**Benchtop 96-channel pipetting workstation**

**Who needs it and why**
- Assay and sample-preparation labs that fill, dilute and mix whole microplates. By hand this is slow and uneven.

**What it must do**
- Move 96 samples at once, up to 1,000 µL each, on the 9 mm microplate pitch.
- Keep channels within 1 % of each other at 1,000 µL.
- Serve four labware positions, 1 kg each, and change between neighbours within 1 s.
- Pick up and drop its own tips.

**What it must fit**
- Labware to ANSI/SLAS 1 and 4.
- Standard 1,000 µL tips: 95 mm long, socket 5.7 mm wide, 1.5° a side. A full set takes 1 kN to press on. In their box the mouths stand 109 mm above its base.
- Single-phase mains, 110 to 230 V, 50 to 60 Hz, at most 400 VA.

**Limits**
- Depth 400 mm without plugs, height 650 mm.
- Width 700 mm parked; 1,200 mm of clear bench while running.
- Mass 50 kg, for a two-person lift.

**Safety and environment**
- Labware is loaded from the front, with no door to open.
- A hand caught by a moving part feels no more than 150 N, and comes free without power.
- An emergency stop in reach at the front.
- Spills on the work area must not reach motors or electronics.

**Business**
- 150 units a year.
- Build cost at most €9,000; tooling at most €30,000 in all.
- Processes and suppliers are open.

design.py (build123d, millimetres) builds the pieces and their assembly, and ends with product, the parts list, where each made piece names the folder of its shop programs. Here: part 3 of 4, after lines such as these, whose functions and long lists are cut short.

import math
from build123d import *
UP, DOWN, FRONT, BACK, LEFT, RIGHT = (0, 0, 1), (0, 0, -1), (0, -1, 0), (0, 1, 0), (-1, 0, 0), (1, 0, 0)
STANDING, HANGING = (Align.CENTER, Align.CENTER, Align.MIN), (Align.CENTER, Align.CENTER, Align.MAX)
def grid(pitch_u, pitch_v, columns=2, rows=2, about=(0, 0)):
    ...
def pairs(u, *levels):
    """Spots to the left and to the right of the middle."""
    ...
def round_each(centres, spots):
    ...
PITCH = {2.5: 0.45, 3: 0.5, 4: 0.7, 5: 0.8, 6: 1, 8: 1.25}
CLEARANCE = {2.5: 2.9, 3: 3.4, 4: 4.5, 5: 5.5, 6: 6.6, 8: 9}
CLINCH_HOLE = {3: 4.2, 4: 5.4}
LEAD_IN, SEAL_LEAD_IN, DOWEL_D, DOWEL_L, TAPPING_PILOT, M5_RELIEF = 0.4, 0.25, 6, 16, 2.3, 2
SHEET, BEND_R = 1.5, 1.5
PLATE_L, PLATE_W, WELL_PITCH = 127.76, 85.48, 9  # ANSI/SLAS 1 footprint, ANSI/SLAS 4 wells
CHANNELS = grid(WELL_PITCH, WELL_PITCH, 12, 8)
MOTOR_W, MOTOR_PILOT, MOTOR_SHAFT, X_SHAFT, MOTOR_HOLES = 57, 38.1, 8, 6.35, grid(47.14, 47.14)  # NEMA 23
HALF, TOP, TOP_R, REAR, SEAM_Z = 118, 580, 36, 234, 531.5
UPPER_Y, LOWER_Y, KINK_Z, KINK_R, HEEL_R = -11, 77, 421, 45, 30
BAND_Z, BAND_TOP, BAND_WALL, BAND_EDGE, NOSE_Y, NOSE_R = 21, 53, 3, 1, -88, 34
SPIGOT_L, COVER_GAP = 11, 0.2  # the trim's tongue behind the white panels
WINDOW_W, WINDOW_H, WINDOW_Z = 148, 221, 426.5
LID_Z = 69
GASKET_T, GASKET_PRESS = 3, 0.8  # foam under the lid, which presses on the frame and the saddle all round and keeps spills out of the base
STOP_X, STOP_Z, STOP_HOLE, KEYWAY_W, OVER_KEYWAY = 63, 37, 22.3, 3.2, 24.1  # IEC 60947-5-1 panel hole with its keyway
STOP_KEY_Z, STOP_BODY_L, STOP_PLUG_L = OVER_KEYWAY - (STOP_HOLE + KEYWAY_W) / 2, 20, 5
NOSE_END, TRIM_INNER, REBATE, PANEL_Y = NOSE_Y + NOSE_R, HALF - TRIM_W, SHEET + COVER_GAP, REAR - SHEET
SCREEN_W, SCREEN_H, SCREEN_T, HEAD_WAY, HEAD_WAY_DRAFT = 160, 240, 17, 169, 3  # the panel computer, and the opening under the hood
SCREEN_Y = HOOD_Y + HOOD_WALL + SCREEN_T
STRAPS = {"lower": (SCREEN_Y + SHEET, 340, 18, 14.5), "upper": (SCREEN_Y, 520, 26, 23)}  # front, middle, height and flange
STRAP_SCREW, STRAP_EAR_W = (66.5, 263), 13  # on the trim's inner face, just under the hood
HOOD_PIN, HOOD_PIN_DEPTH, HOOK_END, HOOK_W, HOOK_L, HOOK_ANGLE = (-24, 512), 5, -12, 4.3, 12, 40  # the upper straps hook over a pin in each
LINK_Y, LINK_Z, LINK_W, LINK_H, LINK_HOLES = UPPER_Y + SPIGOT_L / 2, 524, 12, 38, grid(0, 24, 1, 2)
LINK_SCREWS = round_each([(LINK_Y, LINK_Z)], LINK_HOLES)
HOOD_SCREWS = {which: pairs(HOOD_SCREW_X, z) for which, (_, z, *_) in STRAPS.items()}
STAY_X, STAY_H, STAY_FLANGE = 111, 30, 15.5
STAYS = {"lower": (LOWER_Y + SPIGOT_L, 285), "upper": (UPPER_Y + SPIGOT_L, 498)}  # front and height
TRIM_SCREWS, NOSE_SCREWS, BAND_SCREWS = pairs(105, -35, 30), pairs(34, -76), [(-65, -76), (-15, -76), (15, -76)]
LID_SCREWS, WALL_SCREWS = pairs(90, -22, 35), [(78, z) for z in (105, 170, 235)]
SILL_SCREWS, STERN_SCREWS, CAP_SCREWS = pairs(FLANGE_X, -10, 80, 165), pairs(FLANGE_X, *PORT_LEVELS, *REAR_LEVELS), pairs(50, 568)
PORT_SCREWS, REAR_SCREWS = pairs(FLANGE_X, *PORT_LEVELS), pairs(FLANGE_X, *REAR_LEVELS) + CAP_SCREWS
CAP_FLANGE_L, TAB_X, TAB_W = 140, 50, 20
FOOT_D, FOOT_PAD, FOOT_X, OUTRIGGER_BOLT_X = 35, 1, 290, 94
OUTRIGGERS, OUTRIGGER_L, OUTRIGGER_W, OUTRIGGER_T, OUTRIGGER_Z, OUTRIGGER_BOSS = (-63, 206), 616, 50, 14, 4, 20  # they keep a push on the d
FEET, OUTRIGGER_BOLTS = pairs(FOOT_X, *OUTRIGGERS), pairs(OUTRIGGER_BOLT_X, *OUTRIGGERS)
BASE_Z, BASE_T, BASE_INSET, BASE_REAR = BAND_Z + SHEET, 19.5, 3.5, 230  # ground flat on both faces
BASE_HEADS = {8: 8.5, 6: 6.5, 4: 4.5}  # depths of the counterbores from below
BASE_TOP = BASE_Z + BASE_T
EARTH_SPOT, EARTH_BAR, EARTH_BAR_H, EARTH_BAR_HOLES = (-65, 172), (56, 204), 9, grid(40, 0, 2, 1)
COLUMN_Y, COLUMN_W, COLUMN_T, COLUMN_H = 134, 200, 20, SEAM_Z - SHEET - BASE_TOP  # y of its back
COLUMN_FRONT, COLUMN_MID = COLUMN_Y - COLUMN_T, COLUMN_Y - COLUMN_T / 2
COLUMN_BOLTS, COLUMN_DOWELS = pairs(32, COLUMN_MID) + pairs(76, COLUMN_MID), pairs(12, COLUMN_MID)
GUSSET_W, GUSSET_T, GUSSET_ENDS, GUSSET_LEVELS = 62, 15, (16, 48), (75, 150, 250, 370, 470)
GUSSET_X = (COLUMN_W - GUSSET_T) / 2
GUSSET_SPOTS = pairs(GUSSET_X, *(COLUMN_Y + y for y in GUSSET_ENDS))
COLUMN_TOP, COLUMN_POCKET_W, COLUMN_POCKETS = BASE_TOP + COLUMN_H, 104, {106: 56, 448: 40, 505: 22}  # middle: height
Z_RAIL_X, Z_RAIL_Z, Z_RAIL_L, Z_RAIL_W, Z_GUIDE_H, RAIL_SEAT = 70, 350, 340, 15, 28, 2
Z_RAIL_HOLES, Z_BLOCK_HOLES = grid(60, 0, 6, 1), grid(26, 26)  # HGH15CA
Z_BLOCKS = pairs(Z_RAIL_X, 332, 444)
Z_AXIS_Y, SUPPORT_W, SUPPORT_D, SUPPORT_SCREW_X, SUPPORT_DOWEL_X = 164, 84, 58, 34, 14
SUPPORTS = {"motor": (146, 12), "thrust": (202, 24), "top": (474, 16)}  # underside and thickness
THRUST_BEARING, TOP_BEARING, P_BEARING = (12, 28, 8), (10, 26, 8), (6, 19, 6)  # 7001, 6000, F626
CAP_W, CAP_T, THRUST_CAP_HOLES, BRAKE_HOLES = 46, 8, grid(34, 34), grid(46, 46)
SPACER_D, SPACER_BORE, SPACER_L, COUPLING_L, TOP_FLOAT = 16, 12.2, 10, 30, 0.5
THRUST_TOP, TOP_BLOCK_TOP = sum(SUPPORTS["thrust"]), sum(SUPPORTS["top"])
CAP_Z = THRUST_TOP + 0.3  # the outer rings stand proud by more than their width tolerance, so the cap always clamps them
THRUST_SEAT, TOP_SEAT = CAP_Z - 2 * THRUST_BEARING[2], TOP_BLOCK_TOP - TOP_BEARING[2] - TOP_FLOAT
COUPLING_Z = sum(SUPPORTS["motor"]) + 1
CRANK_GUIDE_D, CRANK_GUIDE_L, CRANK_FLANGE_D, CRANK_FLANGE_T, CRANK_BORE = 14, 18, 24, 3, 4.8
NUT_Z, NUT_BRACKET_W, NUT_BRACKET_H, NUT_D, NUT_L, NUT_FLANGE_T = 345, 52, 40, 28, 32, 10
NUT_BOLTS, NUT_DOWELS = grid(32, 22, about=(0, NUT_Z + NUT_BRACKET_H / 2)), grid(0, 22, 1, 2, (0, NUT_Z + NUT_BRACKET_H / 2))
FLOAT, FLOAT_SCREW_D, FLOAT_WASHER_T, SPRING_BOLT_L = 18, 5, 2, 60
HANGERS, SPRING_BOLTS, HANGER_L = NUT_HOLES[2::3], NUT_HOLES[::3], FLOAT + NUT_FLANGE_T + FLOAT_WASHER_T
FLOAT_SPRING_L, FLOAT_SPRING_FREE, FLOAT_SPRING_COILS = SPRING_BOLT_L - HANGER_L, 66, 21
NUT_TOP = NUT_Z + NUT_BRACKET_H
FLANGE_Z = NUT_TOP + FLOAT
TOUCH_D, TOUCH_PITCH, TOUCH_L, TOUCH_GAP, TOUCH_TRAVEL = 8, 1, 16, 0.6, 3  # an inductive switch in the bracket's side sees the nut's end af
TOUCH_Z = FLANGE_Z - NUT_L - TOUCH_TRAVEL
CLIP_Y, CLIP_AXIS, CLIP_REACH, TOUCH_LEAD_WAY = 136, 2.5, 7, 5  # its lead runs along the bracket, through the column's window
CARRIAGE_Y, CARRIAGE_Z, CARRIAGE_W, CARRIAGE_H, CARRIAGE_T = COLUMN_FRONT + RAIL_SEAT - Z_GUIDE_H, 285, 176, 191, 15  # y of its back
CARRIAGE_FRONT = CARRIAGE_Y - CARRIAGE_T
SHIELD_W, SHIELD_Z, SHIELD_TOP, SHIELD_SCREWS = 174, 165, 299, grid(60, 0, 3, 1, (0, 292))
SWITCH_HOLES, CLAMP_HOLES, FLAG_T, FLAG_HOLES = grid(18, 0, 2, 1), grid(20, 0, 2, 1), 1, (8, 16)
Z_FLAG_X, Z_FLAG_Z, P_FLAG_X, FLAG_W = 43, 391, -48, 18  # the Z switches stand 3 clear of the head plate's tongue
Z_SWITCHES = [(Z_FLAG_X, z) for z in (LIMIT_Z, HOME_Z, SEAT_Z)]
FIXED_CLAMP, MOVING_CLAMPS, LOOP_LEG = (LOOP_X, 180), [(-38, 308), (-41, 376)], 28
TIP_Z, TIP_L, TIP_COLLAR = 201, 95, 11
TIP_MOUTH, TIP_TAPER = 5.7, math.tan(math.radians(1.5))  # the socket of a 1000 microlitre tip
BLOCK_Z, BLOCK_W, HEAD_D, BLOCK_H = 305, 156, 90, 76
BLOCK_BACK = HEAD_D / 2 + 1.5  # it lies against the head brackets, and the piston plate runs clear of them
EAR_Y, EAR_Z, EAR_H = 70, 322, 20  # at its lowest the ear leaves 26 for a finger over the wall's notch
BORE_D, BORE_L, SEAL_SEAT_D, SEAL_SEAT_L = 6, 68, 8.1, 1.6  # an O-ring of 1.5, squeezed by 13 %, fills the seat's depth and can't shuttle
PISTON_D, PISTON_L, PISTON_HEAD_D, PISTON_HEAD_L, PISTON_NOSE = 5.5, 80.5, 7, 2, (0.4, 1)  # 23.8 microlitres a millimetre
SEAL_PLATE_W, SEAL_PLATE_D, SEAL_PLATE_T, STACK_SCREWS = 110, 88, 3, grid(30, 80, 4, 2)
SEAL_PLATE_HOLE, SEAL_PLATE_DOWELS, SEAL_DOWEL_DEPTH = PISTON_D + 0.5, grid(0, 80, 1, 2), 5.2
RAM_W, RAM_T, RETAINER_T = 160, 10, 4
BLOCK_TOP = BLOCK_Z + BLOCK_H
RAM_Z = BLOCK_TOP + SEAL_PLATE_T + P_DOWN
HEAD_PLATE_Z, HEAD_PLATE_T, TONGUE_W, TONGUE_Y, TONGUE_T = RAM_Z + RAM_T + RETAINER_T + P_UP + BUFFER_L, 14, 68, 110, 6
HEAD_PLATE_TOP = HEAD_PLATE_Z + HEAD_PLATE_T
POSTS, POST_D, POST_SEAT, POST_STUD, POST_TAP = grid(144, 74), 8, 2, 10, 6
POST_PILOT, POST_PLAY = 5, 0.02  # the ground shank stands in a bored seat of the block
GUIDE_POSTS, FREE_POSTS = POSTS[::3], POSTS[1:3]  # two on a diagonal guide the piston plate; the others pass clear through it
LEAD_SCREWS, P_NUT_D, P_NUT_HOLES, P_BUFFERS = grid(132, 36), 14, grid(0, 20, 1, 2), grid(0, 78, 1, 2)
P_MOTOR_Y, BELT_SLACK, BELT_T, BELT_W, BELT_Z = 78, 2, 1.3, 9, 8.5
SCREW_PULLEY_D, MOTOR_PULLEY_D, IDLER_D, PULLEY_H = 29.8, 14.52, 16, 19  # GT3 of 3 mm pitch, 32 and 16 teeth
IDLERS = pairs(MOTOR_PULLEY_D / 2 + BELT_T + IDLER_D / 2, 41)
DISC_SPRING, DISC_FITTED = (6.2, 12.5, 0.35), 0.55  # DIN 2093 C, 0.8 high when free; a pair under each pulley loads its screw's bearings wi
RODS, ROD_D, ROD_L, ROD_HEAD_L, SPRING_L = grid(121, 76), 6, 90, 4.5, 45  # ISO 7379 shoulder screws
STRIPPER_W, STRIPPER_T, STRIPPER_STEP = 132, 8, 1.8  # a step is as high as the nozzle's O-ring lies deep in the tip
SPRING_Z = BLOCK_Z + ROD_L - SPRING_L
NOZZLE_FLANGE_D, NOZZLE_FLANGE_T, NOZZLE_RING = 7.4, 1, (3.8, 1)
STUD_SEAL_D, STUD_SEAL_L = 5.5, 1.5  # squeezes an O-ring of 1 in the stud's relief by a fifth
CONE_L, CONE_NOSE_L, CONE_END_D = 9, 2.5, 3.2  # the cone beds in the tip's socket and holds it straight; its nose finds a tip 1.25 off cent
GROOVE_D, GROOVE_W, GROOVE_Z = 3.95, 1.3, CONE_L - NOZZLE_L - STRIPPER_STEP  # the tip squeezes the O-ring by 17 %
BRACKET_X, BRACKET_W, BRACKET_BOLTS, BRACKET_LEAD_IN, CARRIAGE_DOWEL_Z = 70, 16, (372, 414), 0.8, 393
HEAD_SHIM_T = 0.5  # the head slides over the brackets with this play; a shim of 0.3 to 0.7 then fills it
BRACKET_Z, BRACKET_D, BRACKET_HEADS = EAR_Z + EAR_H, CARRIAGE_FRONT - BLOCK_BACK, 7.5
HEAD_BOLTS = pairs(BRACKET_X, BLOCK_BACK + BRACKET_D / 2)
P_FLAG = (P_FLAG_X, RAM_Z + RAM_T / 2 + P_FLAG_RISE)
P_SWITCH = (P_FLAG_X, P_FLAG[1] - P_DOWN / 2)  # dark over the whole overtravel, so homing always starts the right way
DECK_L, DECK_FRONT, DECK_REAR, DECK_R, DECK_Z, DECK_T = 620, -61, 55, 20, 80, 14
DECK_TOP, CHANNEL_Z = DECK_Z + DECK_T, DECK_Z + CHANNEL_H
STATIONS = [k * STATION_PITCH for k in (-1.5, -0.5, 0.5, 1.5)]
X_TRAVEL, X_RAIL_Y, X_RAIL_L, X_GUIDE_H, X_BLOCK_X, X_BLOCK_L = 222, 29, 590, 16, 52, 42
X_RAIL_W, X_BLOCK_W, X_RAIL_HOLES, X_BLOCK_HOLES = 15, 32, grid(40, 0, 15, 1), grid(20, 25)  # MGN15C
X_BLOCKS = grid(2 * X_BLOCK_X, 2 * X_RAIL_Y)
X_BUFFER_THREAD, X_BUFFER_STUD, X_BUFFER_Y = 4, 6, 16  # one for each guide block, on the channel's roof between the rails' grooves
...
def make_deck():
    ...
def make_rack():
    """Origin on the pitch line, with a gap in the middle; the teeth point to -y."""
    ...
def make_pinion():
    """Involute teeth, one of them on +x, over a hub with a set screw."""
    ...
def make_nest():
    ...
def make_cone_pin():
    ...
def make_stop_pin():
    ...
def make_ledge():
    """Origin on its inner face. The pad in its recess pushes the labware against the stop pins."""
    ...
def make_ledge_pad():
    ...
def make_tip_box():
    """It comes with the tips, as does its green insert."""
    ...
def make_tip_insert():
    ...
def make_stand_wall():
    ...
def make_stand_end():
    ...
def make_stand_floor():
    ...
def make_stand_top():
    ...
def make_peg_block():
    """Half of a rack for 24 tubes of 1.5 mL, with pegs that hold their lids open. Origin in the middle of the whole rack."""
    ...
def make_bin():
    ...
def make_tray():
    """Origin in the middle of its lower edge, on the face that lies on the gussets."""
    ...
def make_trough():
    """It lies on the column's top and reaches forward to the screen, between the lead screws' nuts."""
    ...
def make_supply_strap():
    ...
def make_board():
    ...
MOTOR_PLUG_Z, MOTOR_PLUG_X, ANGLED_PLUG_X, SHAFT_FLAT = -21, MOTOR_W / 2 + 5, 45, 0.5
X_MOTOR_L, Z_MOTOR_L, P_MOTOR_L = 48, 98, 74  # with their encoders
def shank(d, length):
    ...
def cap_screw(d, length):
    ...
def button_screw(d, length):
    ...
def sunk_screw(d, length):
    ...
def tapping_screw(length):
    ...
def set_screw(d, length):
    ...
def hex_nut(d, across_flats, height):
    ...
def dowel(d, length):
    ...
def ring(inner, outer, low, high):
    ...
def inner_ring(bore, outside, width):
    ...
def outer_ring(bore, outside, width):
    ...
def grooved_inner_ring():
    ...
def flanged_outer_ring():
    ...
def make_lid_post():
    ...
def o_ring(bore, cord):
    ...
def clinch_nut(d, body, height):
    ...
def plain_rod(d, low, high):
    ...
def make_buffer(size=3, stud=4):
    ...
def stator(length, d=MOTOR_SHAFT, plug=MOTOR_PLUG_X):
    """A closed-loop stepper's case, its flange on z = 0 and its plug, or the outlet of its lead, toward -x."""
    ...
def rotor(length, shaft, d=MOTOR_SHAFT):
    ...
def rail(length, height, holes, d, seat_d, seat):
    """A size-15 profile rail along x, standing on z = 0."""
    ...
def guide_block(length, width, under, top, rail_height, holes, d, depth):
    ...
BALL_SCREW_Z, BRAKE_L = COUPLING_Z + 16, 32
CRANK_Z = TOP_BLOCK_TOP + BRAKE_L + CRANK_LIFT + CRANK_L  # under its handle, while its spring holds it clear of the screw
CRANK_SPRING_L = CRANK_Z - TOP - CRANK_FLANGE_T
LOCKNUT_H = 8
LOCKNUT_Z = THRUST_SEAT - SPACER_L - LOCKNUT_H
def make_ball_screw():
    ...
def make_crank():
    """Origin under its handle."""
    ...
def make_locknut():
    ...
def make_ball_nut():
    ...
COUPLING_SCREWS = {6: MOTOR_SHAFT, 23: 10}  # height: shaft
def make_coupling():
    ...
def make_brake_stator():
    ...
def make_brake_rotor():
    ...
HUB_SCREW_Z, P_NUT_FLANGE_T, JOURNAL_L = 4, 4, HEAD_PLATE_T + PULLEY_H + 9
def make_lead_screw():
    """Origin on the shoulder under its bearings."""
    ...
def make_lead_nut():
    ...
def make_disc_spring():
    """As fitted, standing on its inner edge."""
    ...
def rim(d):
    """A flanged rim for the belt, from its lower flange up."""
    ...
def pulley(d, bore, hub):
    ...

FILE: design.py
def make_idler_stud():
    with BuildPart() as stud:
        turned((0, -8), (2.5, -8), (2.5, 0), (4.5, 0), (4.5, BELT_Z - 1.6), (2.5, BELT_Z - 1.6), (2.5, PULLEY_H + 0.1), (4, PULLEY_H + 0.1), (4, PULLEY_H + 3), (0, PULLEY_H + 3))
        socket(PULLEY_H + 3, 3, 2)
    return stud.part


def make_idler():
    with BuildPart() as idler:
        turned((2.53, BELT_Z - 1.5), *rim(IDLER_D), (2.53, PULLEY_H))
    return idler.part


def belt_line(out):
    """The belt's course, so far out from its toothed side. A wheel that presses on its back has a negative radius."""
    front_left, rear_left, front_right, rear_right = LEAD_SCREWS
    screw, idler = SCREW_PULLEY_D / 2 + out, out - IDLER_D / 2 - BELT_T
    wheels = [(Vector(c), r) for c, r in ((front_left, screw), (front_right, screw), (rear_right, screw), (IDLERS[1], idler), ((0, P_MOTOR_Y), MOTOR_PULLEY_D / 2 + out), (IDLERS[0], idler), (rear_left, screw))]
    spans = []
    for (a, ra), (b, rb) in zip(wheels, wheels[1:] + wheels[:1]):
        normal = (b - a).normalized().rotate(Axis.Z, -math.degrees(math.acos((ra - rb) / (b - a).length)))
        spans.append((a + normal * ra, b + normal * rb))
    with BuildLine() as line:
        for (start, end), (following, _) in zip(spans, spans[1:] + spans[:1]):
            Line(start, end)
            TangentArc(end, following, tangent=end - start)
    return line.wire()


def make_belt():
    with BuildPart() as belt:
        extrude(Face(belt_line(BELT_T), [belt_line(0)]), BELT_W, dir=UP)
    return belt.part


SHOULDER_SCREWS = {5: (9, 4, 2.5, 4, 8), 6: (10, ROD_HEAD_L, 3, 5, 9.5)}  # head, its height and key; thread and its length


def shoulder_screw(d, length):
    head, height, key, size, stud = SHOULDER_SCREWS[d]
    with BuildPart() as screw:
        turned((0, length + height), (head / 2, length + height), (head / 2, length), (d / 2, length), (d / 2, 0), (size / 2, 0), *shank(size, stud))
        socket(length + height, key, 2.5)
    return screw.part


def make_tip():
    """Origin at its mouth."""
    with BuildPart() as tip:
        turned((TIP_MOUTH / 2, 0), (3.8, 0), (3.8, -TIP_COLLAR), (3.2, -TIP_COLLAR), (3, -70), (0.75, -TIP_L), (0.35, -TIP_L), (2.5, -70), (socket_radius(CONE_L + 1), -CONE_L - 1))
    return tip.part


def make_switch():
    """The vane passes along x."""
    with BuildPart() as switch:
        Box(26, 12, 3, align=STANDING)
        Box(6, 12, 12, align=STANDING)
        slab((-3, 3), (-2, 2), (5, 12), Mode.SUBTRACT)
        drilled(on(SWITCH_HOLES, 3), CLEARANCE[3], 3)
    return switch.part


CLAMP_AXIS = 13


def make_cable_clamp():
    with BuildPart() as clamp:
        Box(28, 12, 3, align=STANDING)
        Box(14, 12, CLAMP_AXIS + 7, align=STANDING)
        drilled(on([(0, CLAMP_AXIS)], 6, BACK), 10, 12)
        drilled(on(CLAMP_HOLES, 3), CLEARANCE[3], 3)
    return clamp.part


def make_cable_clip():
    """Origin under its screw; the lead runs along x."""
    with BuildPart() as clip:
        slab((-3.5, 3.5), (-3.5, CLIP_REACH), (0, 1.6))
        boss(on([(CLIP_REACH, CLIP_AXIS)], -3.5, RIGHT), 2 * CLIP_AXIS, 7)
        drilled(on([(CLIP_REACH, CLIP_AXIS)], 3.5, RIGHT), 2.8, 7)
        drilled(on([(0, 0)], 1.6), CLEARANCE[3], 1.6)
    return clip.part

def make_stop_body():
    """Origin on the panel's face, z toward the user."""
    with BuildPart() as body:
        turned((0, -STOP_BODY_L), (11, -STOP_BODY_L), (11, 0), (14, 0), (14, 11), (12.5, 14), (0, 14))
        boss(on([(0, STOP_KEY_Z)], 0, DOWN), KEYWAY_W - 0.2, BAND_WALL - 0.5)  # its key
        slab((-7, 7), (-4, 4), (-STOP_BODY_L - STOP_PLUG_L, -STOP_BODY_L))  # the plug of its two contacts
    return body.part


def make_stop_knob():
    with BuildPart() as knob:
        turned((0, 14), (13, 14), (17, 19), (18.5, 19), (18.5, 30), (0, 30))
        fillet(knob.edges().filter_by(GeomType.CIRCLE).group_by(Axis.Z)[-1], 2)
        with BuildSketch(Plane.XY.offset(19)):
            with PolarLocations(18.7, 36):
                Circle(0.9)
        extrude(amount=6, mode=Mode.SUBTRACT)
        with BuildSketch(Plane.XY.offset(30)):  # three sunk arrows show the way to twist it
            for start in (25, 145, 265):
                SlotArc(CenterArc((0, 0), 13.2, start, 70), 2.2)
            with PolarLocations(13.2, 3, 25):
                RegularPolygon(3, 3, rotation=-90)
        extrude(amount=-0.6, mode=Mode.SUBTRACT)
    return knob.part


def make_screen():
    """Origin in the middle of its back."""
    with BuildPart() as screen:
        with BuildSketch():
            RectangleRounded(SCREEN_W, SCREEN_H, 3)
        extrude(amount=SCREEN_T)
        pocket(on([(x, SCREEN_PLUG_Z - WINDOW_Z) for x in SCREEN_SOCKETS.values()], 0, DOWN), 14, 9, 1, SOCKET_DEPTH)
    return screen.part


SUPPLY_L, DRIVER_L, PLUG_Y = 215, 86, TRAY_BACK + 11.5


def make_supply():
    """Its back on y = 0, its terminals at the lower end."""
    with BuildPart() as supply:
        slab((-57.5, 57.5), (0, 30), (-SUPPLY_L / 2, SUPPLY_L / 2))
        slab((-56, 56), (18, 30), (-SUPPLY_L / 2, 14 - SUPPLY_L / 2), Mode.SUBTRACT)
        drilled(on([(0, SUPPLY_FAN_Z)], 30, BACK), 54, 2)
        drilled(on(SUPPLY_HOLES, 0, FRONT), 4, 6)
    return supply.part


def make_driver():
    with BuildPart() as driver:
        slab((-27.5, 27.5), (0, 2), (-DRIVER_L / 2, DRIVER_L / 2))
        slab((-27.5, 27.5), (0, 21), (-35, 35))
        slab((-17, 17), (6, 17), (-DRIVER_L / 2, DRIVER_L / 2))
        drilled(on(DRIVER_HOLES, 2, BACK), CLEARANCE[3], 2)
    return driver.part


def make_inlet():
    """Origin on the panel's outer face."""
    with BuildPart() as inlet:
        slab((-26, 26), (0, 2), (-25, 25))
        slab((-23.5, 23.5), (-42, 0), (-13.7, 13.7))
        pocket(on([(-9, 0)], 2, BACK), 24.5, 20, 3, 16)
        slab((9, 20), (2, 5), (-9, 9))
        drilled(on(INLET_HOLES, 2, BACK), CLEARANCE[3], 2)
    return inlet.part


def port(width, height):
    """A panel coupler, with its origin on the panel's inner face."""
    with BuildPart() as part:
        slab((-9, 9), (-5, 0), (-17, 17))
        slab((-7.7, 7.7), (-22, SHEET), (-6.7, 6.7))
        slab((-width / 2, width / 2), (-8, SHEET), (-height / 2, height / 2), Mode.SUBTRACT)
        drilled(on(PORT_HOLES, 0, BACK), 3, 5)
    return part.part


def make_fan():
    with BuildPart() as fan:
        with BuildSketch():
            RectangleRounded(60, 60, 4)
            Circle(28.5, mode=Mode.SUBTRACT)
            Circle(13)
            with PolarLocations(21, 7):
                Rectangle(20, 8, rotation=20)
        extrude(amount=10)
        drilled(on(FAN_HOLES, 10), 4.3, 10)
    return fan.part


def make_fan_screw():
    with BuildPart() as screw:
        turned((0, 1.8), (2.5, 1.8), (4, 0.6), (4, 0), (2.5, 0), *shank(5, 10))
        socket(1.8, 2.5, 1.2)
    return screw.part


def make_earth_bar():
    with BuildPart() as bar:
        Box(50, 8, EARTH_BAR_H, align=STANDING)
        drilled(on(EARTH_BAR_HOLES, EARTH_BAR_H), CLEARANCE[4], EARTH_BAR_H)
    return bar.part


def make_grommet():
    """A strip that lines a slot of the tray."""
    width, height, radius = TRAY_SLOT
    with BuildPart() as grommet:
        for out, low, high in ((1, -1, 0), (0, 0, SHEET), (1, SHEET, SHEET + 1)):
            with BuildSketch(Plane.XY.offset(low)):
                RectangleRounded(width + 2 * out, height + 2 * out, radius + out)
                RectangleRounded(width - 2, height - 2, radius - 1, mode=Mode.SUBTRACT)
            extrude(amount=high - low)
    return grommet.part


def make_cable_tie():
    with BuildPart() as tie:
        Box(13, 13, 3, align=STANDING)
        boss(on([(0, TIE_AXIS)], -1.8, BACK), 11.6, 3.6)
        drilled(on([(0, TIE_AXIS)], 1.8, BACK), 9.6, 3.6)
    return tie.part


def make_ring_lug():
    with BuildPart() as lug:
        boss(on([(0, 0)], 0), 8, 0.8)
        slab((0, 14), (-2, 2), (0, 0.8))
        slab((8, 14), (-2, 2), (0, 3.6))
        drilled(on([(0, 0)], 0.8), 4.3, 0.8)
    return lug.part


if __name__ == "__main__":
    def at(spots, level, facing=UP, turn=0):
        return [place * Rot(0, 0, turn) for place in on(spots, level, facing)]

    def placed(places, piece):
        return [place * piece for place in places]

    Z_AXIS, X_MOTOR, P_MOTOR = [(0, Z_AXIS_Y)], [(0, X_MOTOR_Y)], [(0, P_MOTOR_Y)]
    NEST, NEST_FLOOR = [(STATIONS[0], 0)], DECK_TOP + NEST_T - NEST_DEPTH
    HANGER_SPOTS, SPRING_SPOTS, FLANGE_TOP = round_each(Z_AXIS, HANGERS), round_each(Z_AXIS, SPRING_BOLTS), FLANGE_Z + NUT_FLANGE_T
    TOUCH, TOUCH_X, CLIP = [(Z_AXIS_Y, TOUCH_Z)], -NUT_D / 2 - TOUCH_GAP, [(CLIP_Y, TOUCH_Z - CLIP_REACH)]
    P_MOTOR_Z, Z_MOTOR_Z, RAM_TOP = HEAD_PLATE_TOP - TONGUE_T, SUPPORTS["motor"][0], RAM_Z + RAM_T
    STAND = Pos(STATIONS[1], 0, DECK_TOP)
    STAND_SIDES = [STAND * Rot(0, 0, turn) for turn in (0, 180)]
    STOP = on([(STOP_X, STOP_Z)], NOSE_Y, FRONT)[0]
    BOARD_SPOTS, DRIVER_SPOTS = round_each([(0, BOARD_Z)], BOARD_HOLES), round_each(DRIVERS, DRIVER_HOLES)
    BOARD_Y = TRAY_Y + STANDOFF_L
    CARRIAGE_FACE = (CARRIAGE_FRONT, FRONT)
    P_BEARINGS = at(LEAD_SCREWS, HEAD_PLATE_Z) + at(LEAD_SCREWS, HEAD_PLATE_TOP, DOWN)
    THRUST_BEARINGS = at(Z_AXIS, THRUST_SEAT) + at(Z_AXIS, THRUST_SEAT + THRUST_BEARING[2])

    EARTH_STUDS = at([PORT_EARTH], REAR, FRONT) + at([*pairs(*SIDE_EARTH), CAP_EARTH], PANEL_Y, FRONT, -90) + at([REAR_EARTH], REAR, FRONT, -90)
    X_LANE, P_LANE, Z_LANE, USB_LANE, LAN_LANE = [(x, COLUMN_Y + TIE_AXIS) for x in (-60, 54, -49)] + [(x, TRAY_Y - TIE_AXIS) for x in (48, 66)]
    HOME_LANE_Y, STOP_LANE_Y, GUSSET_FACE = 146, 150, GUSSET_X - GUSSET_T / 2
    COLUMN_TIES = at([(X_LANE[0], z) for z in (170, 330, 480)] + [(P_LANE[0], z) for z in (350, 480)] + [(Z_LANE[0], z) for z in (260, 400)], COLUMN_Y, BACK)
    GUSSET_TIES = at([(HOME_LANE_Y, z) for z in (130, 190)], -GUSSET_FACE, RIGHT) + at([(STOP_LANE_Y, z) for z in (130, 190)], GUSSET_FACE, LEFT)
    TRAY_TIES = at([(x, z) for x, _ in (USB_LANE, LAN_LANE) for z in (260, 412)], TRAY_Y, FRONT)
    TROUGH_TIES = at([(x, y) for y in (TROUGH_TIE_Y, TROUGH_GUIDE_Y) for x in SCREEN_SOCKETS.values()], COLUMN_TOP + SHEET)

    def stay_places(which):
        y, z = STAYS[which]
        return [Pos(-COLUMN_W / 2, y, z) * Rot(0, 180, 0), Pos(COLUMN_W / 2, y, z)]

    def strap_places(which):
        y, z, *_ = STRAPS[which]
        return [Pos(-TRIM_INNER, y, z), Pos(TRIM_INNER, y, z) * Rot(0, 180, 0)]

    def inside_trims(spots, level=TRIM_INNER):
        return at(spots, -level, RIGHT) + at(spots, level, LEFT)

    def on_flat(spots, z, shaft, length):
        """Set screws whose tips bear on the flats of upright shafts."""
        return [at([(y, z)], x + shaft / 2 - SHAFT_FLAT + length, RIGHT)[0] for x, y in spots]

    m3x8, m3x10, m4x12, m4x16, m4x20, m6x20, m6x25 = (cap_screw(*size) for size in ((3, 8), (3, 10), (4, 12), (4, 16), (4, 20), (6, 20), (6, 25)))
    button_m3x6, button_m3x8, button_m4x6, button_m4x8 = (button_screw(*size) for size in ((3, 6), (3, 8), (4, 6), (4, 8)))
    pin, small_pin, buffer, switch, clamp = dowel(DOWEL_D, DOWEL_L), dowel(4, 8), make_buffer(), make_switch(), make_cable_clamp()

    assembly = Compound(children=[
        Pos(0, 0, BASE_Z) * make_base_plate(),  # Base plate-1
        *placed([Pos(0, y, OUTRIGGER_Z) for y in OUTRIGGERS], make_outrigger()),  # Outrigger
        *placed(at(OUTRIGGER_BOLTS, OUTRIGGER_Z + BASE_HEADS[8], DOWN), cap_screw(8, 25)),  # Outrigger bolt
        *placed(at(FEET, FOOT_PAD), plain_rod(30, -FOOT_PAD, 0)),  # Foot pad
        *placed(at(COLUMN_DOWELS + SADDLE_DOWELS, BASE_TOP - DOWEL_L / 2), pin),  # Base dowel
        Pos(0, COLUMN_Y, BASE_TOP) * make_column(),  # Column-1
        *placed(at(pairs(GUSSET_X, COLUMN_Y), BASE_TOP), make_gusset()),  # Gusset
        *placed(at(COLUMN_BOLTS + GUSSET_SPOTS, BASE_Z + BASE_HEADS[8], DOWN), cap_screw(8, 25)),  # Frame bolt
        *placed(at(pairs(GUSSET_X, *GUSSET_LEVELS), COLUMN_FRONT + 7, FRONT), m6x25),  # Gusset bolt

        *placed(at(pairs(Z_RAIL_X, Z_RAIL_Z), COLUMN_FRONT + RAIL_SEAT, FRONT, 90), rail(Z_RAIL_L, 15, Z_RAIL_HOLES, 4.5, 7.5, 5.3)),  # Z rail
        *placed(at(Z_RAIL_SCREWS, COLUMN_FRONT + RAIL_SEAT - 9.7, FRONT), m4x20),  # Z rail screw
        *placed(at(Z_BLOCKS, COLUMN_FRONT + RAIL_SEAT, FRONT, 90), guide_block(61.4, 34, 4.3, Z_GUIDE_H, 15, Z_BLOCK_HOLES, 4, 5)),  # Z block
        *placed(at(Z_SWITCHES, COLUMN_FRONT, FRONT, 90), switch),  # Z switch
        *placed(at(Z_SWITCH_SCREWS + round_each([FIXED_CLAMP], CLAMP_HOLES), COLUMN_FRONT - 3, FRONT), button_m3x8),  # Column fitting screw
        at([FIXED_CLAMP], COLUMN_FRONT, FRONT)[0] * clamp,  # Cable clamp-1
        at(MOVING_CLAMPS, CARRIAGE_Y, BACK)[0] * clamp,  # Cable clamp-2
        at(MOVING_CLAMPS, CARRIAGE_Y, BACK)[1] * clamp,  # Cable clamp-3
        *placed(at(SUPPORT_DOWELS, COLUMN_Y - DOWEL_L / 2, BACK), pin),  # Support dowel
        *placed(at(SUPPORT_BOLTS, COLUMN_FRONT + 7, FRONT), m6x25),  # Support bolt
        Pos(0, Z_AXIS_Y, Z_MOTOR_Z) * make_z_motor_plate(),  # Z motor plate-1
        Pos(0, Z_AXIS_Y, Z_MOTOR_Z) * stator(Z_MOTOR_L),  # Z motor-1
        Pos(0, Z_AXIS_Y, Z_MOTOR_Z) * rotor(Z_MOTOR_L, 24),  # Z rotor-1
        *placed(at(round_each(Z_AXIS, MOTOR_HOLES), sum(SUPPORTS["motor"])), m4x16),  # Z motor screw
        Pos(0, Z_AXIS_Y, COUPLING_Z) * make_coupling(),  # Coupling-1
        *placed([on_flat(Z_AXIS, COUPLING_Z + z, shaft, 10)[0] for z, shaft in COUPLING_SCREWS.items()], set_screw(4, 10)),  # Coupling screw
        Pos(0, Z_AXIS_Y, BALL_SCREW_Z) * make_ball_screw(),  # Ball screw-1
        Pos(0, Z_AXIS_Y, FLANGE_Z) * make_ball_nut(),  # Ball nut-1
        Pos(0, Z_AXIS_Y, SUPPORTS["thrust"][0]) * make_thrust_block(),  # Thrust block-1
        *placed(THRUST_BEARINGS, outer_ring(*THRUST_BEARING)),  # Thrust outer ring
        *placed(THRUST_BEARINGS, inner_ring(*THRUST_BEARING)),  # Thrust inner ring
        Pos(0, Z_AXIS_Y, CAP_Z) * make_thrust_cap(),  # Thrust cap-1
        *placed(at(round_each(Z_AXIS, THRUST_CAP_HOLES), CAP_Z + CAP_T), sunk_screw(4, 16)),  # Thrust cap screw
        Pos(0, Z_AXIS_Y, THRUST_SEAT - SPACER_L) * make_spacer(),  # Spacer-1
        Pos(0, Z_AXIS_Y, LOCKNUT_Z) * make_locknut(),  # Locknut-1
        Pos(0, Z_AXIS_Y, SUPPORTS["top"][0]) * make_top_block(),  # Top block-1
        Pos(0, Z_AXIS_Y, TOP_SEAT) * outer_ring(*TOP_BEARING),  # Top outer ring-1
        Pos(0, Z_AXIS_Y, TOP_SEAT) * inner_ring(*TOP_BEARING),  # Top inner ring-1
        Pos(0, Z_AXIS_Y, TOP_BLOCK_TOP) * make_brake_stator(),  # Brake-1
        Pos(0, Z_AXIS_Y, TOP_BLOCK_TOP) * make_brake_rotor(),  # Brake disc-1
        *placed(at(round_each(Z_AXIS, BRAKE_HOLES), TOP_BLOCK_TOP + 4), m4x12),  # Brake screw
        on_flat(Z_AXIS, TOP_BLOCK_TOP + BRAKE_L - 3.5, 10, 5)[0] * set_screw(3, 5),  # Brake hub screw-1

        Pos(0, Z_AXIS_Y, NUT_Z) * make_nut_bracket(),  # Nut bracket-1
        *placed(at(HANGER_SPOTS, NUT_TOP), shoulder_screw(FLOAT_SCREW_D, HANGER_L)),  # Hanger
        *placed(at(SPRING_SPOTS, NUT_TOP), shoulder_screw(FLOAT_SCREW_D, SPRING_BOLT_L)),  # Spring bolt
        *placed(at(SPRING_SPOTS, FLANGE_TOP), make_float_spring()),  # Float spring
        *placed(at(HANGER_SPOTS, FLANGE_TOP) + at(SPRING_SPOTS, FLANGE_TOP + FLOAT_SPRING_L), ring(FLOAT_SCREW_D + 0.2, 10, 0, FLOAT_WASHER_T)),  # Float washer
        at(TOUCH, TOUCH_X, LEFT)[0] * plain_rod(TOUCH_D, 0, TOUCH_L),  # Touch switch-1
        at(TOUCH, -NUT_BRACKET_W / 2, LEFT)[0] * hex_nut(TOUCH_D, 13, 4),  # Touch nut-1
        at(CLIP, -NUT_BRACKET_W / 2, LEFT, 180)[0] * make_cable_clip(),  # Cable clip-1
        at(CLIP, -NUT_BRACKET_W / 2 - 1.6, LEFT)[0] * button_m3x6,  # Clip screw-1
        *placed(at([(0, COLUMN_MID)], NUT_Z, DOWN) + at([(0, COLUMN_MID)], NUT_TOP), buffer),  # Z buffer
        *placed(at(NUT_DOWELS, CARRIAGE_Y + DOWEL_L / 2, FRONT), pin),  # Nut dowel
        Pos(0, CARRIAGE_Y, CARRIAGE_Z) * make_carriage(),  # Carriage-1
        *placed(at(Z_BLOCK_SCREWS, CARRIAGE_FRONT + 7, FRONT), m4x12),  # Z block screw
        *placed(at(NUT_BOLTS, CARRIAGE_FRONT + 7, FRONT), m6x20),  # Nut bracket bolt
        at([(0, SHIELD_Z)], *CARRIAGE_FACE)[0] * make_shield(),  # Shield-1
        *placed(at(SHIELD_SCREWS, CARRIAGE_FRONT - SHEET, FRONT), button_m3x6),  # Shield screw
        at([P_SWITCH], *CARRIAGE_FACE, 90)[0] * switch,  # P switch-1
        *placed(at(P_SWITCH_SCREWS, CARRIAGE_FRONT - 3, FRONT), button_m3x8),  # P switch screw
        *placed(at(CLAMP_SCREWS, CARRIAGE_Y + 3, BACK), button_m3x8),  # Clamp screw
        at([(Z_FLAG_X, Z_FLAG_Z)], CARRIAGE_Y, BACK, 90)[0] * make_long_flag(),  # Long flag-1
        at([P_FLAG], HEAD_D / 2, BACK, 90)[0] * make_wide_flag(),  # Wide flag-1
        *placed(at(Z_FLAG_SCREWS, CARRIAGE_Y + FLAG_T, BACK), button_m3x6),  # Z flag screw
        *placed(at(P_FLAG_SCREWS, HEAD_D / 2 + FLAG_T, BACK), button_m3x6),  # P flag screw
        *placed(at(HEAD_BOLTS, BRACKET_Z), make_head_bracket()),  # Head bracket
        *placed(at(pairs(BRACKET_X, *BRACKET_BOLTS), BLOCK_BACK + BRACKET_HEADS, FRONT), cap_screw(6, 30)),  # Head bracket bolt
        *placed(at(CARRIAGE_DOWELS, CARRIAGE_FRONT + DOWEL_L / 2, FRONT), pin),  # Carriage dowel
        *placed(at(HEAD_BOLTS, HEAD_PLATE_Z), ring(6.1, 12, -HEAD_SHIM_T, 0)),  # Head shim
        *placed(at(HEAD_BOLTS, EAR_Z + 7, DOWN), m6x25),  # Lower head bolt
        *placed(at(HEAD_BOLTS, HEAD_PLATE_TOP - 6), m6x20),  # Upper head bolt

        Pos(0, 0, BLOCK_Z) * make_cylinder_block(),  # Cylinder block-1
        *placed(at(CHANNELS, BLOCK_Z), make_nozzle()),  # Nozzle
        *placed(at(CHANNELS, BLOCK_Z + GROOVE_Z), o_ring(*NOZZLE_RING)),  # Nozzle seal
        *placed(at(CHANNELS, BLOCK_Z + STUD_SEAL_L / 2), o_ring(*NOZZLE_RING)),  # Stud seal
        *placed(at(CHANNELS, TIP_Z + TIP_L), make_tip()),  # Tip
        *placed(at(CHANNELS, BLOCK_TOP - SEAL_SEAT_L / 2), o_ring(PISTON_D - 0.2, 1.5)),  # Piston seal
        *placed(at(SEAL_PLATE_DOWELS, BLOCK_TOP - SEAL_DOWEL_DEPTH), small_pin),  # Seal plate dowel
        Pos(0, 0, BLOCK_TOP) * make_seal_plate(),  # Seal plate-1
        *placed(at(STACK_SCREWS, BLOCK_TOP + SEAL_PLATE_T), sunk_screw(3, 10)),  # Seal plate screw
        *placed(at(RODS, BLOCK_Z), make_rod_bush()),  # Rod bush
        Pos(0, 0, BLOCK_Z - STRIPPER_T) * make_stripper(),  # Stripper plate-1
        *placed(at(RODS, SPRING_Z), make_stripper_spring()),  # Stripper spring
        *placed(at(RODS, BLOCK_Z), shoulder_screw(ROD_D, ROD_L)),  # Push rod
        *placed(at(POSTS, BLOCK_TOP - POST_PILOT), make_post()),  # Post
        Pos(0, 0, RAM_Z) * make_piston_plate(),  # Piston plate-1
        *placed(at(GUIDE_POSTS, RAM_Z), ring(POST_D + 0.05, POST_D + 2, 0, RAM_T)),  # Post bush
        *placed(at(CHANNELS, RAM_TOP), make_piston()),  # Piston
        Pos(0, 0, RAM_TOP) * make_retainer(),  # Retainer-1
        *placed(at(STACK_SCREWS, RAM_TOP + RETAINER_T), sunk_screw(3, 10)),  # Retainer screw
        *placed(at(LEAD_SCREWS, HEAD_PLATE_Z), make_lead_screw()),  # Lead screw
        *placed(at(LEAD_SCREWS, RAM_TOP), make_lead_nut()),  # Lead nut
        *placed(at(round_each(LEAD_SCREWS, P_NUT_HOLES), RAM_TOP + P_NUT_FLANGE_T), m3x10),  # Lead nut screw
        Pos(0, 0, HEAD_PLATE_Z) * make_head_plate(),  # Head plate-1
        *placed(at(POSTS, HEAD_PLATE_TOP - 4.5), m4x12),  # Post screw
        *placed(at(P_BUFFERS, HEAD_PLATE_Z, DOWN), buffer),  # P buffer
        *placed(P_BEARINGS, flanged_outer_ring()),  # P outer ring
        *placed(P_BEARINGS, grooved_inner_ring()),  # P inner ring
        *placed(at(LEAD_SCREWS, HEAD_PLATE_TOP) + at(LEAD_SCREWS, HEAD_PLATE_TOP + 2 * DISC_FITTED, DOWN), make_disc_spring()),  # Disc spring
        *placed(at(LEAD_SCREWS, HEAD_PLATE_TOP), pulley(SCREW_PULLEY_D, P_BEARING[0], 20)),  # Screw pulley
        *placed(on_flat(LEAD_SCREWS, HEAD_PLATE_TOP + HUB_SCREW_Z, P_BEARING[0], 6), set_screw(3, 6)),  # Pulley screw
        *placed(at(LEAD_SCREWS, HEAD_PLATE_TOP + PULLEY_H), hex_nut(6, 10, 7)),  # Pulley nut
        at(P_MOTOR, P_MOTOR_Z)[0] * stator(P_MOTOR_L, plug=ANGLED_PLUG_X),  # P motor-1
        at(P_MOTOR, P_MOTOR_Z)[0] * rotor(P_MOTOR_L, 24),  # P rotor-1
        *placed(at(round_each(P_MOTOR, MOTOR_HOLES), HEAD_PLATE_TOP), cap_screw(4, 10)),  # P motor screw
        at(P_MOTOR, HEAD_PLATE_TOP)[0] * pulley(MOTOR_PULLEY_D, MOTOR_SHAFT, 15.5),  # Motor pulley-1
        on_flat(P_MOTOR, HEAD_PLATE_TOP + HUB_SCREW_Z, MOTOR_SHAFT, 4)[0] * set_screw(3, 4),  # Motor hub screw-1
        *placed(at(IDLERS, HEAD_PLATE_TOP), make_idler_stud()),  # Idler stud
        *placed(at(IDLERS, HEAD_PLATE_TOP), make_idler()),  # Idler
        Pos(0, 0, HEAD_PLATE_TOP + BELT_Z) * make_belt(),  # Belt-1

        Pos(0, 0, BASE_TOP) * make_saddle(),  # Saddle-1
        *placed(at(X_BLOCKS, BASE_Z + BASE_HEADS[6], DOWN), m6x25),  # Saddle bolt
        at(X_MOTOR, SADDLE_TOP, UP, -90)[0] * stator(X_MOTOR_L, X_SHAFT),  # X motor-1
        at(X_MOTOR, SADDLE_TOP)[0] * rotor(X_MOTOR_L, 15, X_SHAFT),  # X rotor-1
        *placed(at(round_each(X_MOTOR, MOTOR_HOLES), SADDLE_TOP + SADDLE_WEB), sunk_screw(4, 8)),  # X motor screw
        at(X_MOTOR, PINION_Z)[0] * make_pinion(),  # Pinion-1
        on_flat(X_MOTOR, PINION_Z + PINION_HUB_L / 2, X_SHAFT, 3)[0] * set_screw(3, 3),  # Pinion screw-1
        at([X_SWITCH], SADDLE_TOP)[0] * switch,  # X switch-1
        *placed(at(round_each([X_SWITCH], SWITCH_HOLES), SADDLE_TOP + 3), button_m3x8),  # X switch screw
        *placed(at(X_BLOCKS, CHANNEL_Z, DOWN), guide_block(X_BLOCK_L, X_BLOCK_W, 4, X_GUIDE_H, 10, X_BLOCK_HOLES, 3, 4)),  # X block
        *placed(at(X_BLOCK_SCREWS, BASE_TOP + 11.5, DOWN), cap_screw(3, 20)),  # X block screw
        Pos(0, 0, DECK_Z) * make_deck(),  # Deck-1
        *placed(at(grid(0, 2 * X_RAIL_Y, 1, 2), CHANNEL_Z, DOWN), rail(X_RAIL_L, 10, X_RAIL_HOLES, 3.5, 6, 4.5)),  # X rail

        *placed(at(X_RAIL_SCREWS, CHANNEL_Z - 5.5, DOWN), m3x10),  # X rail screw
        Pos(0, RACK_Y, CHANNEL_Z - RACK_H) * make_rack(),  # Rack-1
        *placed(at(RACK_SCREWS, CHANNEL_Z - 4, DOWN), m3x8),  # Rack screw
        *placed(at(X_BUFFERS, CHANNEL_Z - RIB_H, DOWN), make_buffer(X_BUFFER_THREAD, X_BUFFER_STUD)),  # X buffer
        at([X_FLAG], CHANNEL_Z, DOWN, 180)[0] * make_short_flag(),  # Short flag-1
        *placed(at(X_FLAG_SCREWS, CHANNEL_Z - FLAG_T, DOWN), button_screw(3, 5)),  # X flag screw

        at(NEST, DECK_TOP)[0] * make_nest(),  # Nest-1
        *placed(at(round_each(NEST, NEST_DOWELS), DECK_TOP - 4), small_pin),  # Nest dowel
        *placed(at(round_each(NEST, NEST_SCREWS), NEST_FLOOR), sunk_screw(4, 12)),  # Nest screw
        *placed(at(round_each(NEST, CONE_PINS), DECK_TOP + NEST_T), make_cone_pin()),  # Cone pin
        *placed(at(STOP_PINS, DECK_TOP), make_stop_pin()),  # Stop pin
        *placed([Pos(0, 0, DECK_TOP) * ledge for ledge in LEDGES], make_ledge()),  # Ledge
        *placed([ledge * Pos(0, -PAD_SEAT, DECK_TOP + LEDGE_H - PAD_T - 0.5) for ledge in LEDGES], make_ledge_pad()),  # Ledge pad
        *placed(at(LEDGE_SCREWS, DECK_TOP - 4, DOWN), m3x8),  # Ledge screw
        at(NEST, NEST_FLOOR)[0] * make_tip_box(),  # Tip box-1
        at(NEST, NEST_FLOOR + BOX_H + BOX_RIM)[0] * make_tip_insert(),  # Tip insert-1
        *placed([side * at([(0, 0)], STAND_WALL_T - PLATE_W / 2, FRONT)[0] for side in STAND_SIDES], make_stand_wall()),  # Stand wall
        *placed([side * at([(0, 0)], (PLATE_L - STAND_END_T) / 2, RIGHT)[0] for side in STAND_SIDES], make_stand_end()),  # Stand end
        *placed([side * place for side in STAND_SIDES for place in at(STAND_SCREWS, STAND_HEADS - PLATE_W / 2, FRONT)], cap_screw(2.5, 6)),  # Stand screw
        STAND * make_stand_floor(),  # Stand floor-1
        STAND * Pos(0, 0, STAND_H) * make_stand_top(),  # Stand top-1
        *placed([Pos(STATIONS[2], 0, DECK_TOP) * Rot(0, 0, turn) for turn in (0, 180)], make_peg_block()),  # Peg block
        Pos(STATIONS[3], 0, DECK_TOP) * make_bin(),  # Bin-1

        Location() * make_band(),  # Band-1
        *placed(at(BAND_SCREWS, BAND_Z, DOWN), button_m4x8),  # Band screw
        STOP * make_stop_body(),  # Stop button-1
        STOP * make_stop_knob(),  # Stop knob-1
        STOP * ring(22, 28, -BAND_WALL - 5, -BAND_WALL),  # Stop nut-1
        Location() * make_left_trim(),  # Left trim-1
        Location() * make_right_trim(),  # Right trim-1
        Location() * make_nose(),  # Nose-1
        Location() * make_brow(),  # Brow-1
        *placed(at(TRIM_SCREWS + NOSE_SCREWS, BASE_Z + BASE_HEADS[4], DOWN), cap_screw(4, 25)),  # Trim screw
        Location() * make_wall(),  # Wall-1
        *placed(inside_trims(WALL_SCREWS, TRIM_INNER - SHEET), button_m3x8),  # Wall screw
        *placed(at(LID_SCREWS, BASE_TOP), make_lid_post()),  # Lid post
        Pos(0, 0, LID_Z) * make_lid(),  # Base lid-1
        Pos(0, 0, LID_Z - GASKET_T) * make_lid_gasket(),  # Lid gasket-1
        *placed(at(LID_SCREWS, LID_Z + SHEET), button_m3x6),  # Lid screw
        Location() * make_hood(),  # Hood-1
        at([(0, WINDOW_Z)], SCREEN_Y, FRONT)[0] * make_screen(),  # Screen-1
        Location() * make_throat(),  # Throat-1
        *placed(strap_places("lower"), make_lower_strap()),  # Lower strap
        *placed(strap_places("upper"), make_upper_strap()),  # Upper strap
        *placed([place for which, (y, *_) in STRAPS.items() for place in at(HOOD_SCREWS[which], y + SHEET, BACK)], tapping_screw(9.5)),  # Hood screw
        *placed(inside_trims([STRAP_SCREW], TRIM_INNER - SHEET), button_m3x8),  # Strap screw
        *placed(inside_trims([HOOD_PIN], TRIM_INNER + HOOD_PIN_DEPTH), small_pin),  # Hood pin
        *placed(inside_trims([(LINK_Y, LINK_Z)]), make_brow_link()),  # Brow link
        *placed(inside_trims(LINK_SCREWS, TRIM_INNER - SHEET), clinch_nut(3, 6.3, 1.5)),  # Link nut
        *placed(at(LINK_SCREWS, REBATE - HALF, LEFT) + at(LINK_SCREWS, HALF - REBATE, RIGHT), sunk_screw(3, 25)),  # Link screw
        *placed(stay_places("lower"), make_lower_stay()),  # Lower stay
        *placed(stay_places("upper"), make_upper_stay()),  # Upper stay
        *placed([place for y, z in STAYS.values() for place in at(pairs(STAY_X, z), y + SHEET, BACK)], button_m3x8),  # Trim stay screw
        *placed(at(STAY_SCREWS, -COLUMN_W / 2 - SHEET, LEFT) + at(STAY_SCREWS, COLUMN_W / 2 + SHEET, RIGHT), button_m4x8),  # Stay screw
        Location() * make_left_panel(),  # Left panel-1
        Location() * make_right_panel(),  # Right panel-1
        *placed(at(SILL_SCREWS, BAND_Z, DOWN), button_m4x8),  # Sill screw
        *placed(at(GUSSET_SPOTS, SEAM_Z), button_m4x8),  # Panel top screw
        Location() * make_top_cap(),  # Top cap-1
        *placed(at(pairs(TAB_X, UPPER_Y + SPIGOT_L + 3), TOP - SHEET), make_cap_tab()),  # Cap tab
        Pos(0, Z_AXIS_Y, TOP) * make_crank_guide(),  # Crank guide-1
        Pos(0, Z_AXIS_Y, TOP + CRANK_FLANGE_T) * ring(7.8, 9.2, 0, CRANK_SPRING_L),  # Crank spring-1
        Pos(0, Z_AXIS_Y, CRANK_Z) * make_crank(),  # Crank-1
        *placed(at(STERN_SCREWS + CAP_SCREWS, PANEL_Y - SHEET, FRONT), clinch_nut(4, 7.9, 2)),  # Cover nut
        Location() * make_port_panel(),  # Port panel-1
        *placed(at(PORT_SCREWS, REAR, BACK), button_m4x8),  # Port panel screw
        Location() * make_rear_panel(),  # Rear panel-1
        *placed(at(REAR_SCREWS, REAR, BACK), button_m4x8),  # Rear screw

        Pos(0, TRAY_Y, TRAY_Z) * make_tray(),  # Tray-1
        *placed(at(pairs(GUSSET_X, *TRAY_LEVELS), TRAY_BACK, BACK), button_m4x8),  # Tray screw
        Pos(0, TRAY_BACK + SHEET, SUPPLY_Z) * make_supply(),  # Supply-1
        *placed(at(SUPPLY_STRAPS, TRAY_BACK, BACK), make_supply_strap()),  # Supply strap
        *placed(at(round_each([(0, SUPPLY_Z)], SUPPLY_HOLES), TRAY_BACK, FRONT), button_m4x6),  # Supply screw
        *placed(at(SUPPLY_STRAP_SCREWS, TRAY_Y, FRONT), clinch_nut(4, 7.9, 2)),  # Supply nut
        *placed(at(SUPPLY_STRAP_SCREWS, TRAY_BACK + SHEET, BACK), button_m4x6),  # Supply strap screw
        *placed(at(BOARD_SPOTS, TRAY_Y, BACK), ring(3, CLINCH_HOLE[3], 0, STANDOFF_L)),  # Standoff
        at([(0, BOARD_Z)], BOARD_Y, BACK, 180)[0] * make_board(),  # Motion board-1
        *placed(at(BOARD_SPOTS, BOARD_Y + BOARD_T, BACK), button_m3x6),  # Board screw
        *placed(at(DRIVER_SPOTS, TRAY_Y, FRONT), clinch_nut(3, 6.3, 1.5)),  # Tray nut
        *placed([Pos(x, TRAY_BACK, z) for x, z in DRIVERS], make_driver()),  # Driver
        *placed(at(DRIVER_SPOTS, TRAY_BACK + 2, BACK), button_m3x6),  # Driver screw
        Pos(INLET[0], REAR, INLET[1]) * make_inlet(),  # Mains inlet-1
        *placed(at(round_each([INLET], INLET_HOLES), PANEL_Y, FRONT), clinch_nut(3, 6.3, 1.5)),  # Inlet nut
        *placed(at(round_each([INLET], INLET_HOLES), REAR + 2, BACK), button_m3x6),  # Inlet screw
        Pos(USB_PORT[0], PANEL_Y, USB_PORT[1]) * port(12.5, 5.1),  # USB socket-1
        Pos(LAN_PORT[0], PANEL_Y, LAN_PORT[1]) * port(11.9, 10.5),  # Network socket-1
        *placed(at(round_each([USB_PORT, LAN_PORT], PORT_HOLES), REAR, BACK), button_m3x6),  # Socket screw
        Pos(0, 0, COLUMN_TOP) * make_trough(),  # Trough-1
        *placed(at(TROUGH_SCREWS, COLUMN_TOP + SHEET), button_m4x8),  # Trough screw
        at([FAN], PANEL_Y, FRONT)[0] * make_fan(),  # Fan-1
        *placed(at(round_each([FAN], FAN_HOLES), REAR, BACK), make_fan_screw()),  # Fan screw
        *placed(at(pairs(TRAY_SLOT_X, BOARD_Z), TRAY_Y, BACK), make_grommet()),  # Grommet
        *placed(COLUMN_TIES + GUSSET_TIES + TRAY_TIES + TROUGH_TIES, make_cable_tie()),  # Cable tie
        *placed(at([EARTH_SPOT], BASE_TOP) + [stud * Pos(0, 0, SHEET) for stud in EARTH_STUDS], make_ring_lug()),  # Earth lug
        *placed(at([EARTH_SPOT], BASE_TOP + 0.8) + [stud * Pos(0, 0, SHEET + 0.8) for stud in EARTH_STUDS], ring(4.3, 8, 0, 0.5)),  # Toothed washer
        at([EARTH_SPOT], BASE_TOP + 1.3)[0] * button_m4x8,  # Earth screw-1
        *placed(EARTH_STUDS, plain_rod(4, 0, 10)),  # Earth stud
        *placed([stud * Pos(0, 0, SHEET + 1.3) for stud in EARTH_STUDS], hex_nut(4, 7, 3.2)),  # Earth nut
        at([EARTH_BAR], BASE_TOP)[0] * make_earth_bar(),  # Earth bar-1
        *placed(at(round_each([EARTH_BAR], EARTH_BAR_HOLES), BASE_TOP + EARTH_BAR_H), m4x16),  # Earth bar screw
    ])

    def copies(name, count, first=1):
        return [f"{name}-{k}" for k in range(first, first + count)]

    def made(material, finish, *names):
        return {name: {"folder": name.lower().replace(" ", "_"), "material": material, "finish": finish} for name in names}

    def standard(size, *names):
        return {name: {"bought": size} for name in names}

    def unit(sold_as, material, finish, grams=None, threads=None):
        return {"bought": sold_as, "material": material, "finish": finish} | ({"grams": grams} if grams else {}) | ({"threads": threads} if threads else {})

    def thread(male, d, start, end, pitch=None):
        return {"male": male, "d": d, "pitch": pitch or PITCH[d], "from": list(start), "to": list(end)}

    def taps(places, d, depth):
        return [thread(False, d, place.position, (place * Pos(0, 0, -depth)).position) for place in places]

    def shoulder_bolt(d, length, grams):
        *_, size, stud = SHOULDER_SCREWS[d]
        return unit(f"shoulder screw ISO 7379, {d} x {length}, M{size}", "stainless steel", "stainless steel", grams, [thread(True, size, (0, 0, 0), (0, 0, -stud))])

    def motor(axis, torque, grams, ends):
        sold_as = f"closed-loop stepper motor NEMA 23, {torque} N m, 24 V, 1000-line encoder, flange tapped M4, {ends}"
        return {f"{axis} motor": unit(sold_as, "steel", "black paint", 0.75 * grams, taps(on(MOTOR_HOLES, 0), 4, 6.5)), f"{axis} rotor": unit(sold_as, "steel", "steel", 0.25 * grams)}

    def bearing(sold_as, name, grams):
        return {f"{name} {which} ring": unit(sold_as, "steel", "steel", share * grams) for which, share in (("outer", 0.7), ("inner", 0.3))}

    ALUMINIUM, BLACK, WHITE, GREY = "aluminium 6061-T6", "#2b2b2c plastic", "#ececea paint", "#7d7975 anodised aluminium"
    BALL_SCREW, LEAD_SCREW = "ball screw SFU1605 with nut, ends machined, 4 mm hexagon socket in the upper one", "lead screw Tr10x2 with anti-backlash nut, end machined"
    Z_GUIDE, X_GUIDE = "linear guide HGR15 x 340 with two HGH15CA blocks", "linear guide MGN15 x 590 with two MGN15C blocks"
    BRAKE, IDLER = "power-off brake 24 V 7 W, 2 N m", "stud idler 16 x 10 on ball bearings"
    STOP_BUTTON = "short-body emergency stop button 22 mm, 2 NC, 24 V 3 A, twist to release, 20 deep, with key and four-pole plug"
    SWITCH = unit("slotted optical switch 24 V, NPN", "PBT", "black plastic", 6)
    BUFFER = unit("rubber buffer 10 x 8 with M3 stud", "rubber", "black rubber", 2, [thread(True, 3, (0, 0, 0), (0, 0, -4))])

    pieces = {
        **made("mild steel S235", "zinc steel", "Base plate"),
        **made(ALUMINIUM, "aluminium", "Column", "Gusset", "Z motor plate", "Thrust block", "Thrust cap", "Top block", "Nut bracket", "Cylinder block", "Piston plate", "Retainer", "Head plate"),
        **made(ALUMINIUM, "#2b2b2c anodised aluminium", "Carriage", "Head bracket", "Saddle", "Nest"),
        **made(ALUMINIUM, "#3c3c3d anodised aluminium", "Ledge", "Stand wall", "Stand end", "Stand floor"),
        **made(ALUMINIUM, "#5c5c5c anodised aluminium", "Stand top"),
        **made(ALUMINIUM, WHITE, "Deck", "Outrigger", "Band"),
        **made("stainless steel 303", "stainless steel", "Nozzle", "Post", "Spacer", "Stripper plate", "Cone pin", "Stop pin"),
        **made("stainless steel 304", "stainless steel", "Piston", "Seal plate", "Stripper spring", "Long flag", "Wide flag", "Short flag"),
        **made("spring steel", "steel", "Float spring"),
        **made("steel C45", "blackened steel", "Rack", "Pinion"),
        **made("aluminium 5052-H32", WHITE, "Left panel", "Right panel", "Top cap", "Cap tab", "Port panel", "Rear panel"),
        **made("aluminium 5052-H32", "#1e1e1f paint", "Wall", "Base lid", "Shield", "Throat"),
        **made("aluminium 5052-H32", "aluminium", "Trough"),
        **made("galvanised steel DX51D", "zinc steel", "Lower stay", "Upper stay", "Lower strap", "Upper strap", "Brow link", "Supply strap", "Tray"),
        **made(ALUMINIUM, GREY, "Left trim", "Right trim", "Brow", "Nose", "Crank guide"),
        **made("ABS V0", BLACK, "Hood"),
        **made("PP", BLACK, "Bin"),
        **made("acetal (POM)", "#3a3a3b plastic", "Peg block", "Rod bush"),
        **made("foam", "black rubber", "Ledge pad", "Lid gasket"),
        **made("FR4", "green", "Motion board"),

        **motor("X", 0.6, 520, "short shaft 6.35 x 15 with flat, sealed-in lead of 1 m"),
        **motor("Z", 2, 1250, "shaft 8 x 24 with flat, straight plug"),
        **motor("P", 1.2, 820, "shaft 8 x 24 with flat, angled plug"),
        **bearing("angular-contact ball bearing 7001, 12 x 28 x 8", "Thrust", 22),
        **standard("BEARING 6000", "Top outer ring", "Top inner ring"),
        **bearing("flanged ball bearing F626, 6 x 19 x 6", "P", 9),
        "Z rail": unit(Z_GUIDE, "steel", "steel", 490),
        "Z block": unit(Z_GUIDE, "steel", "steel", 180, taps(on(Z_BLOCK_HOLES, Z_GUIDE_H), 4, 5)),
        "X rail": unit(X_GUIDE, "stainless steel", "steel", 625),
        "X block": unit(X_GUIDE, "stainless steel", "blackened steel", 59, taps(on(X_BLOCK_HOLES, X_GUIDE_H), 3, 4)),
        "Ball screw": unit(BALL_SCREW, "steel", "steel", 455, [thread(True, 12, (0, 0, COUPLING_Z + COUPLING_L - BALL_SCREW_Z), (0, 0, LOCKNUT_Z + LOCKNUT_H + 2 - BALL_SCREW_Z), 1)]),
        "Locknut": unit("bearing locknut RN12, M12 x 1, with locking screw", "steel", "blackened steel", 15, [thread(False, 12, (0, 0, 0), (0, 0, LOCKNUT_H), 1)]),
        "Ball nut": unit(BALL_SCREW, "steel", "steel", 190),
        "Coupling": unit("disc coupling 30 x 30, bores 8 and 10, 5 N m", "aluminium", "aluminium", 50, taps(on([(0, z) for z in COUPLING_SCREWS], 15, RIGHT), 4, 10)),
        "Brake": unit(BRAKE, "steel", "blackened steel", 300),
        "Crank": unit("T-handle hex key 4 mm, blade 100, handle 100 wide", "steel", "black plastic", 70),
        "Crank spring": unit("compression spring 9.2 x 0.7, free length 44, 12 coils", "spring steel", "steel", 1.5),
        "Brake disc": unit(BRAKE, "steel", "steel", 60, taps(on([(0, BRAKE_L - 3.5)], 10, RIGHT), 3, 5)),
        "Lead screw": unit(LEAD_SCREW, "stainless steel", "stainless steel", 53, [thread(True, 6, (0, 0, HEAD_PLATE_T + PULLEY_H - 2), (0, 0, JOURNAL_L))]),
        "Lead nut": unit(LEAD_SCREW, "bronze", "bronze", 20),
        "Screw pulley": unit("timing pulley GT3, 3 mm pitch, 32 teeth, 9 wide, bore 6", "aluminium", "aluminium", 28, taps(on([(0, HUB_SCREW_Z)], 10, RIGHT), 3, 7)),
        "Motor pulley": unit("timing pulley GT3, 3 mm pitch, 16 teeth, 9 wide, bore 8", "aluminium", "aluminium", 7, taps(on([(0, HUB_SCREW_Z)], 7.75, RIGHT), 3, 3.75)),
        "Idler stud": unit(IDLER, "steel", "steel", 8, [thread(True, 5, (0, 0, 0), (0, 0, -8))]),
        "Idler": unit(IDLER, "aluminium", "aluminium", 7),
        "Belt": unit("timing belt GT3, 3 mm pitch, 525 x 9", "rubber", "black rubber", 12),
        "Push rod": shoulder_bolt(ROD_D, ROD_L, 24), "Hanger": shoulder_bolt(FLOAT_SCREW_D, HANGER_L, 7), "Spring bolt": shoulder_bolt(FLOAT_SCREW_D, SPRING_BOLT_L, 12),
        "Float washer": unit("hardened washer 5.2 x 10 x 2", "steel", "steel"),
        "Disc spring": unit("disc spring DIN 2093 C, 12.5 x 6.2 x 0.35, free height 0.8", "spring steel", "blackened steel"),  # the pulley's nut is turned half a turn from snug, then its set screw locks it
        "Head shim": unit("shim ring DIN 988, 6 x 12 x 0.5", "steel", "steel"),
        "Post bush": unit("plain bush 8 x 10 x 10, PTFE lined", "bronze", "bronze"),
        "Piston seal": {"bought": "ORING 5.3x1.5", "material": "rubber FKM"},  # seats and pistons are packed with PFPE grease: about 1.5 N of drag each
        **{name: {"bought": "ORING 3.8x1", "material": "rubber FKM"} for name in ("Nozzle seal", "Stud seal")},
        "Tip": unit("pipette tip 1000 microlitres, 95 long", "PP", "clear", 0.8) | {"prop": True},
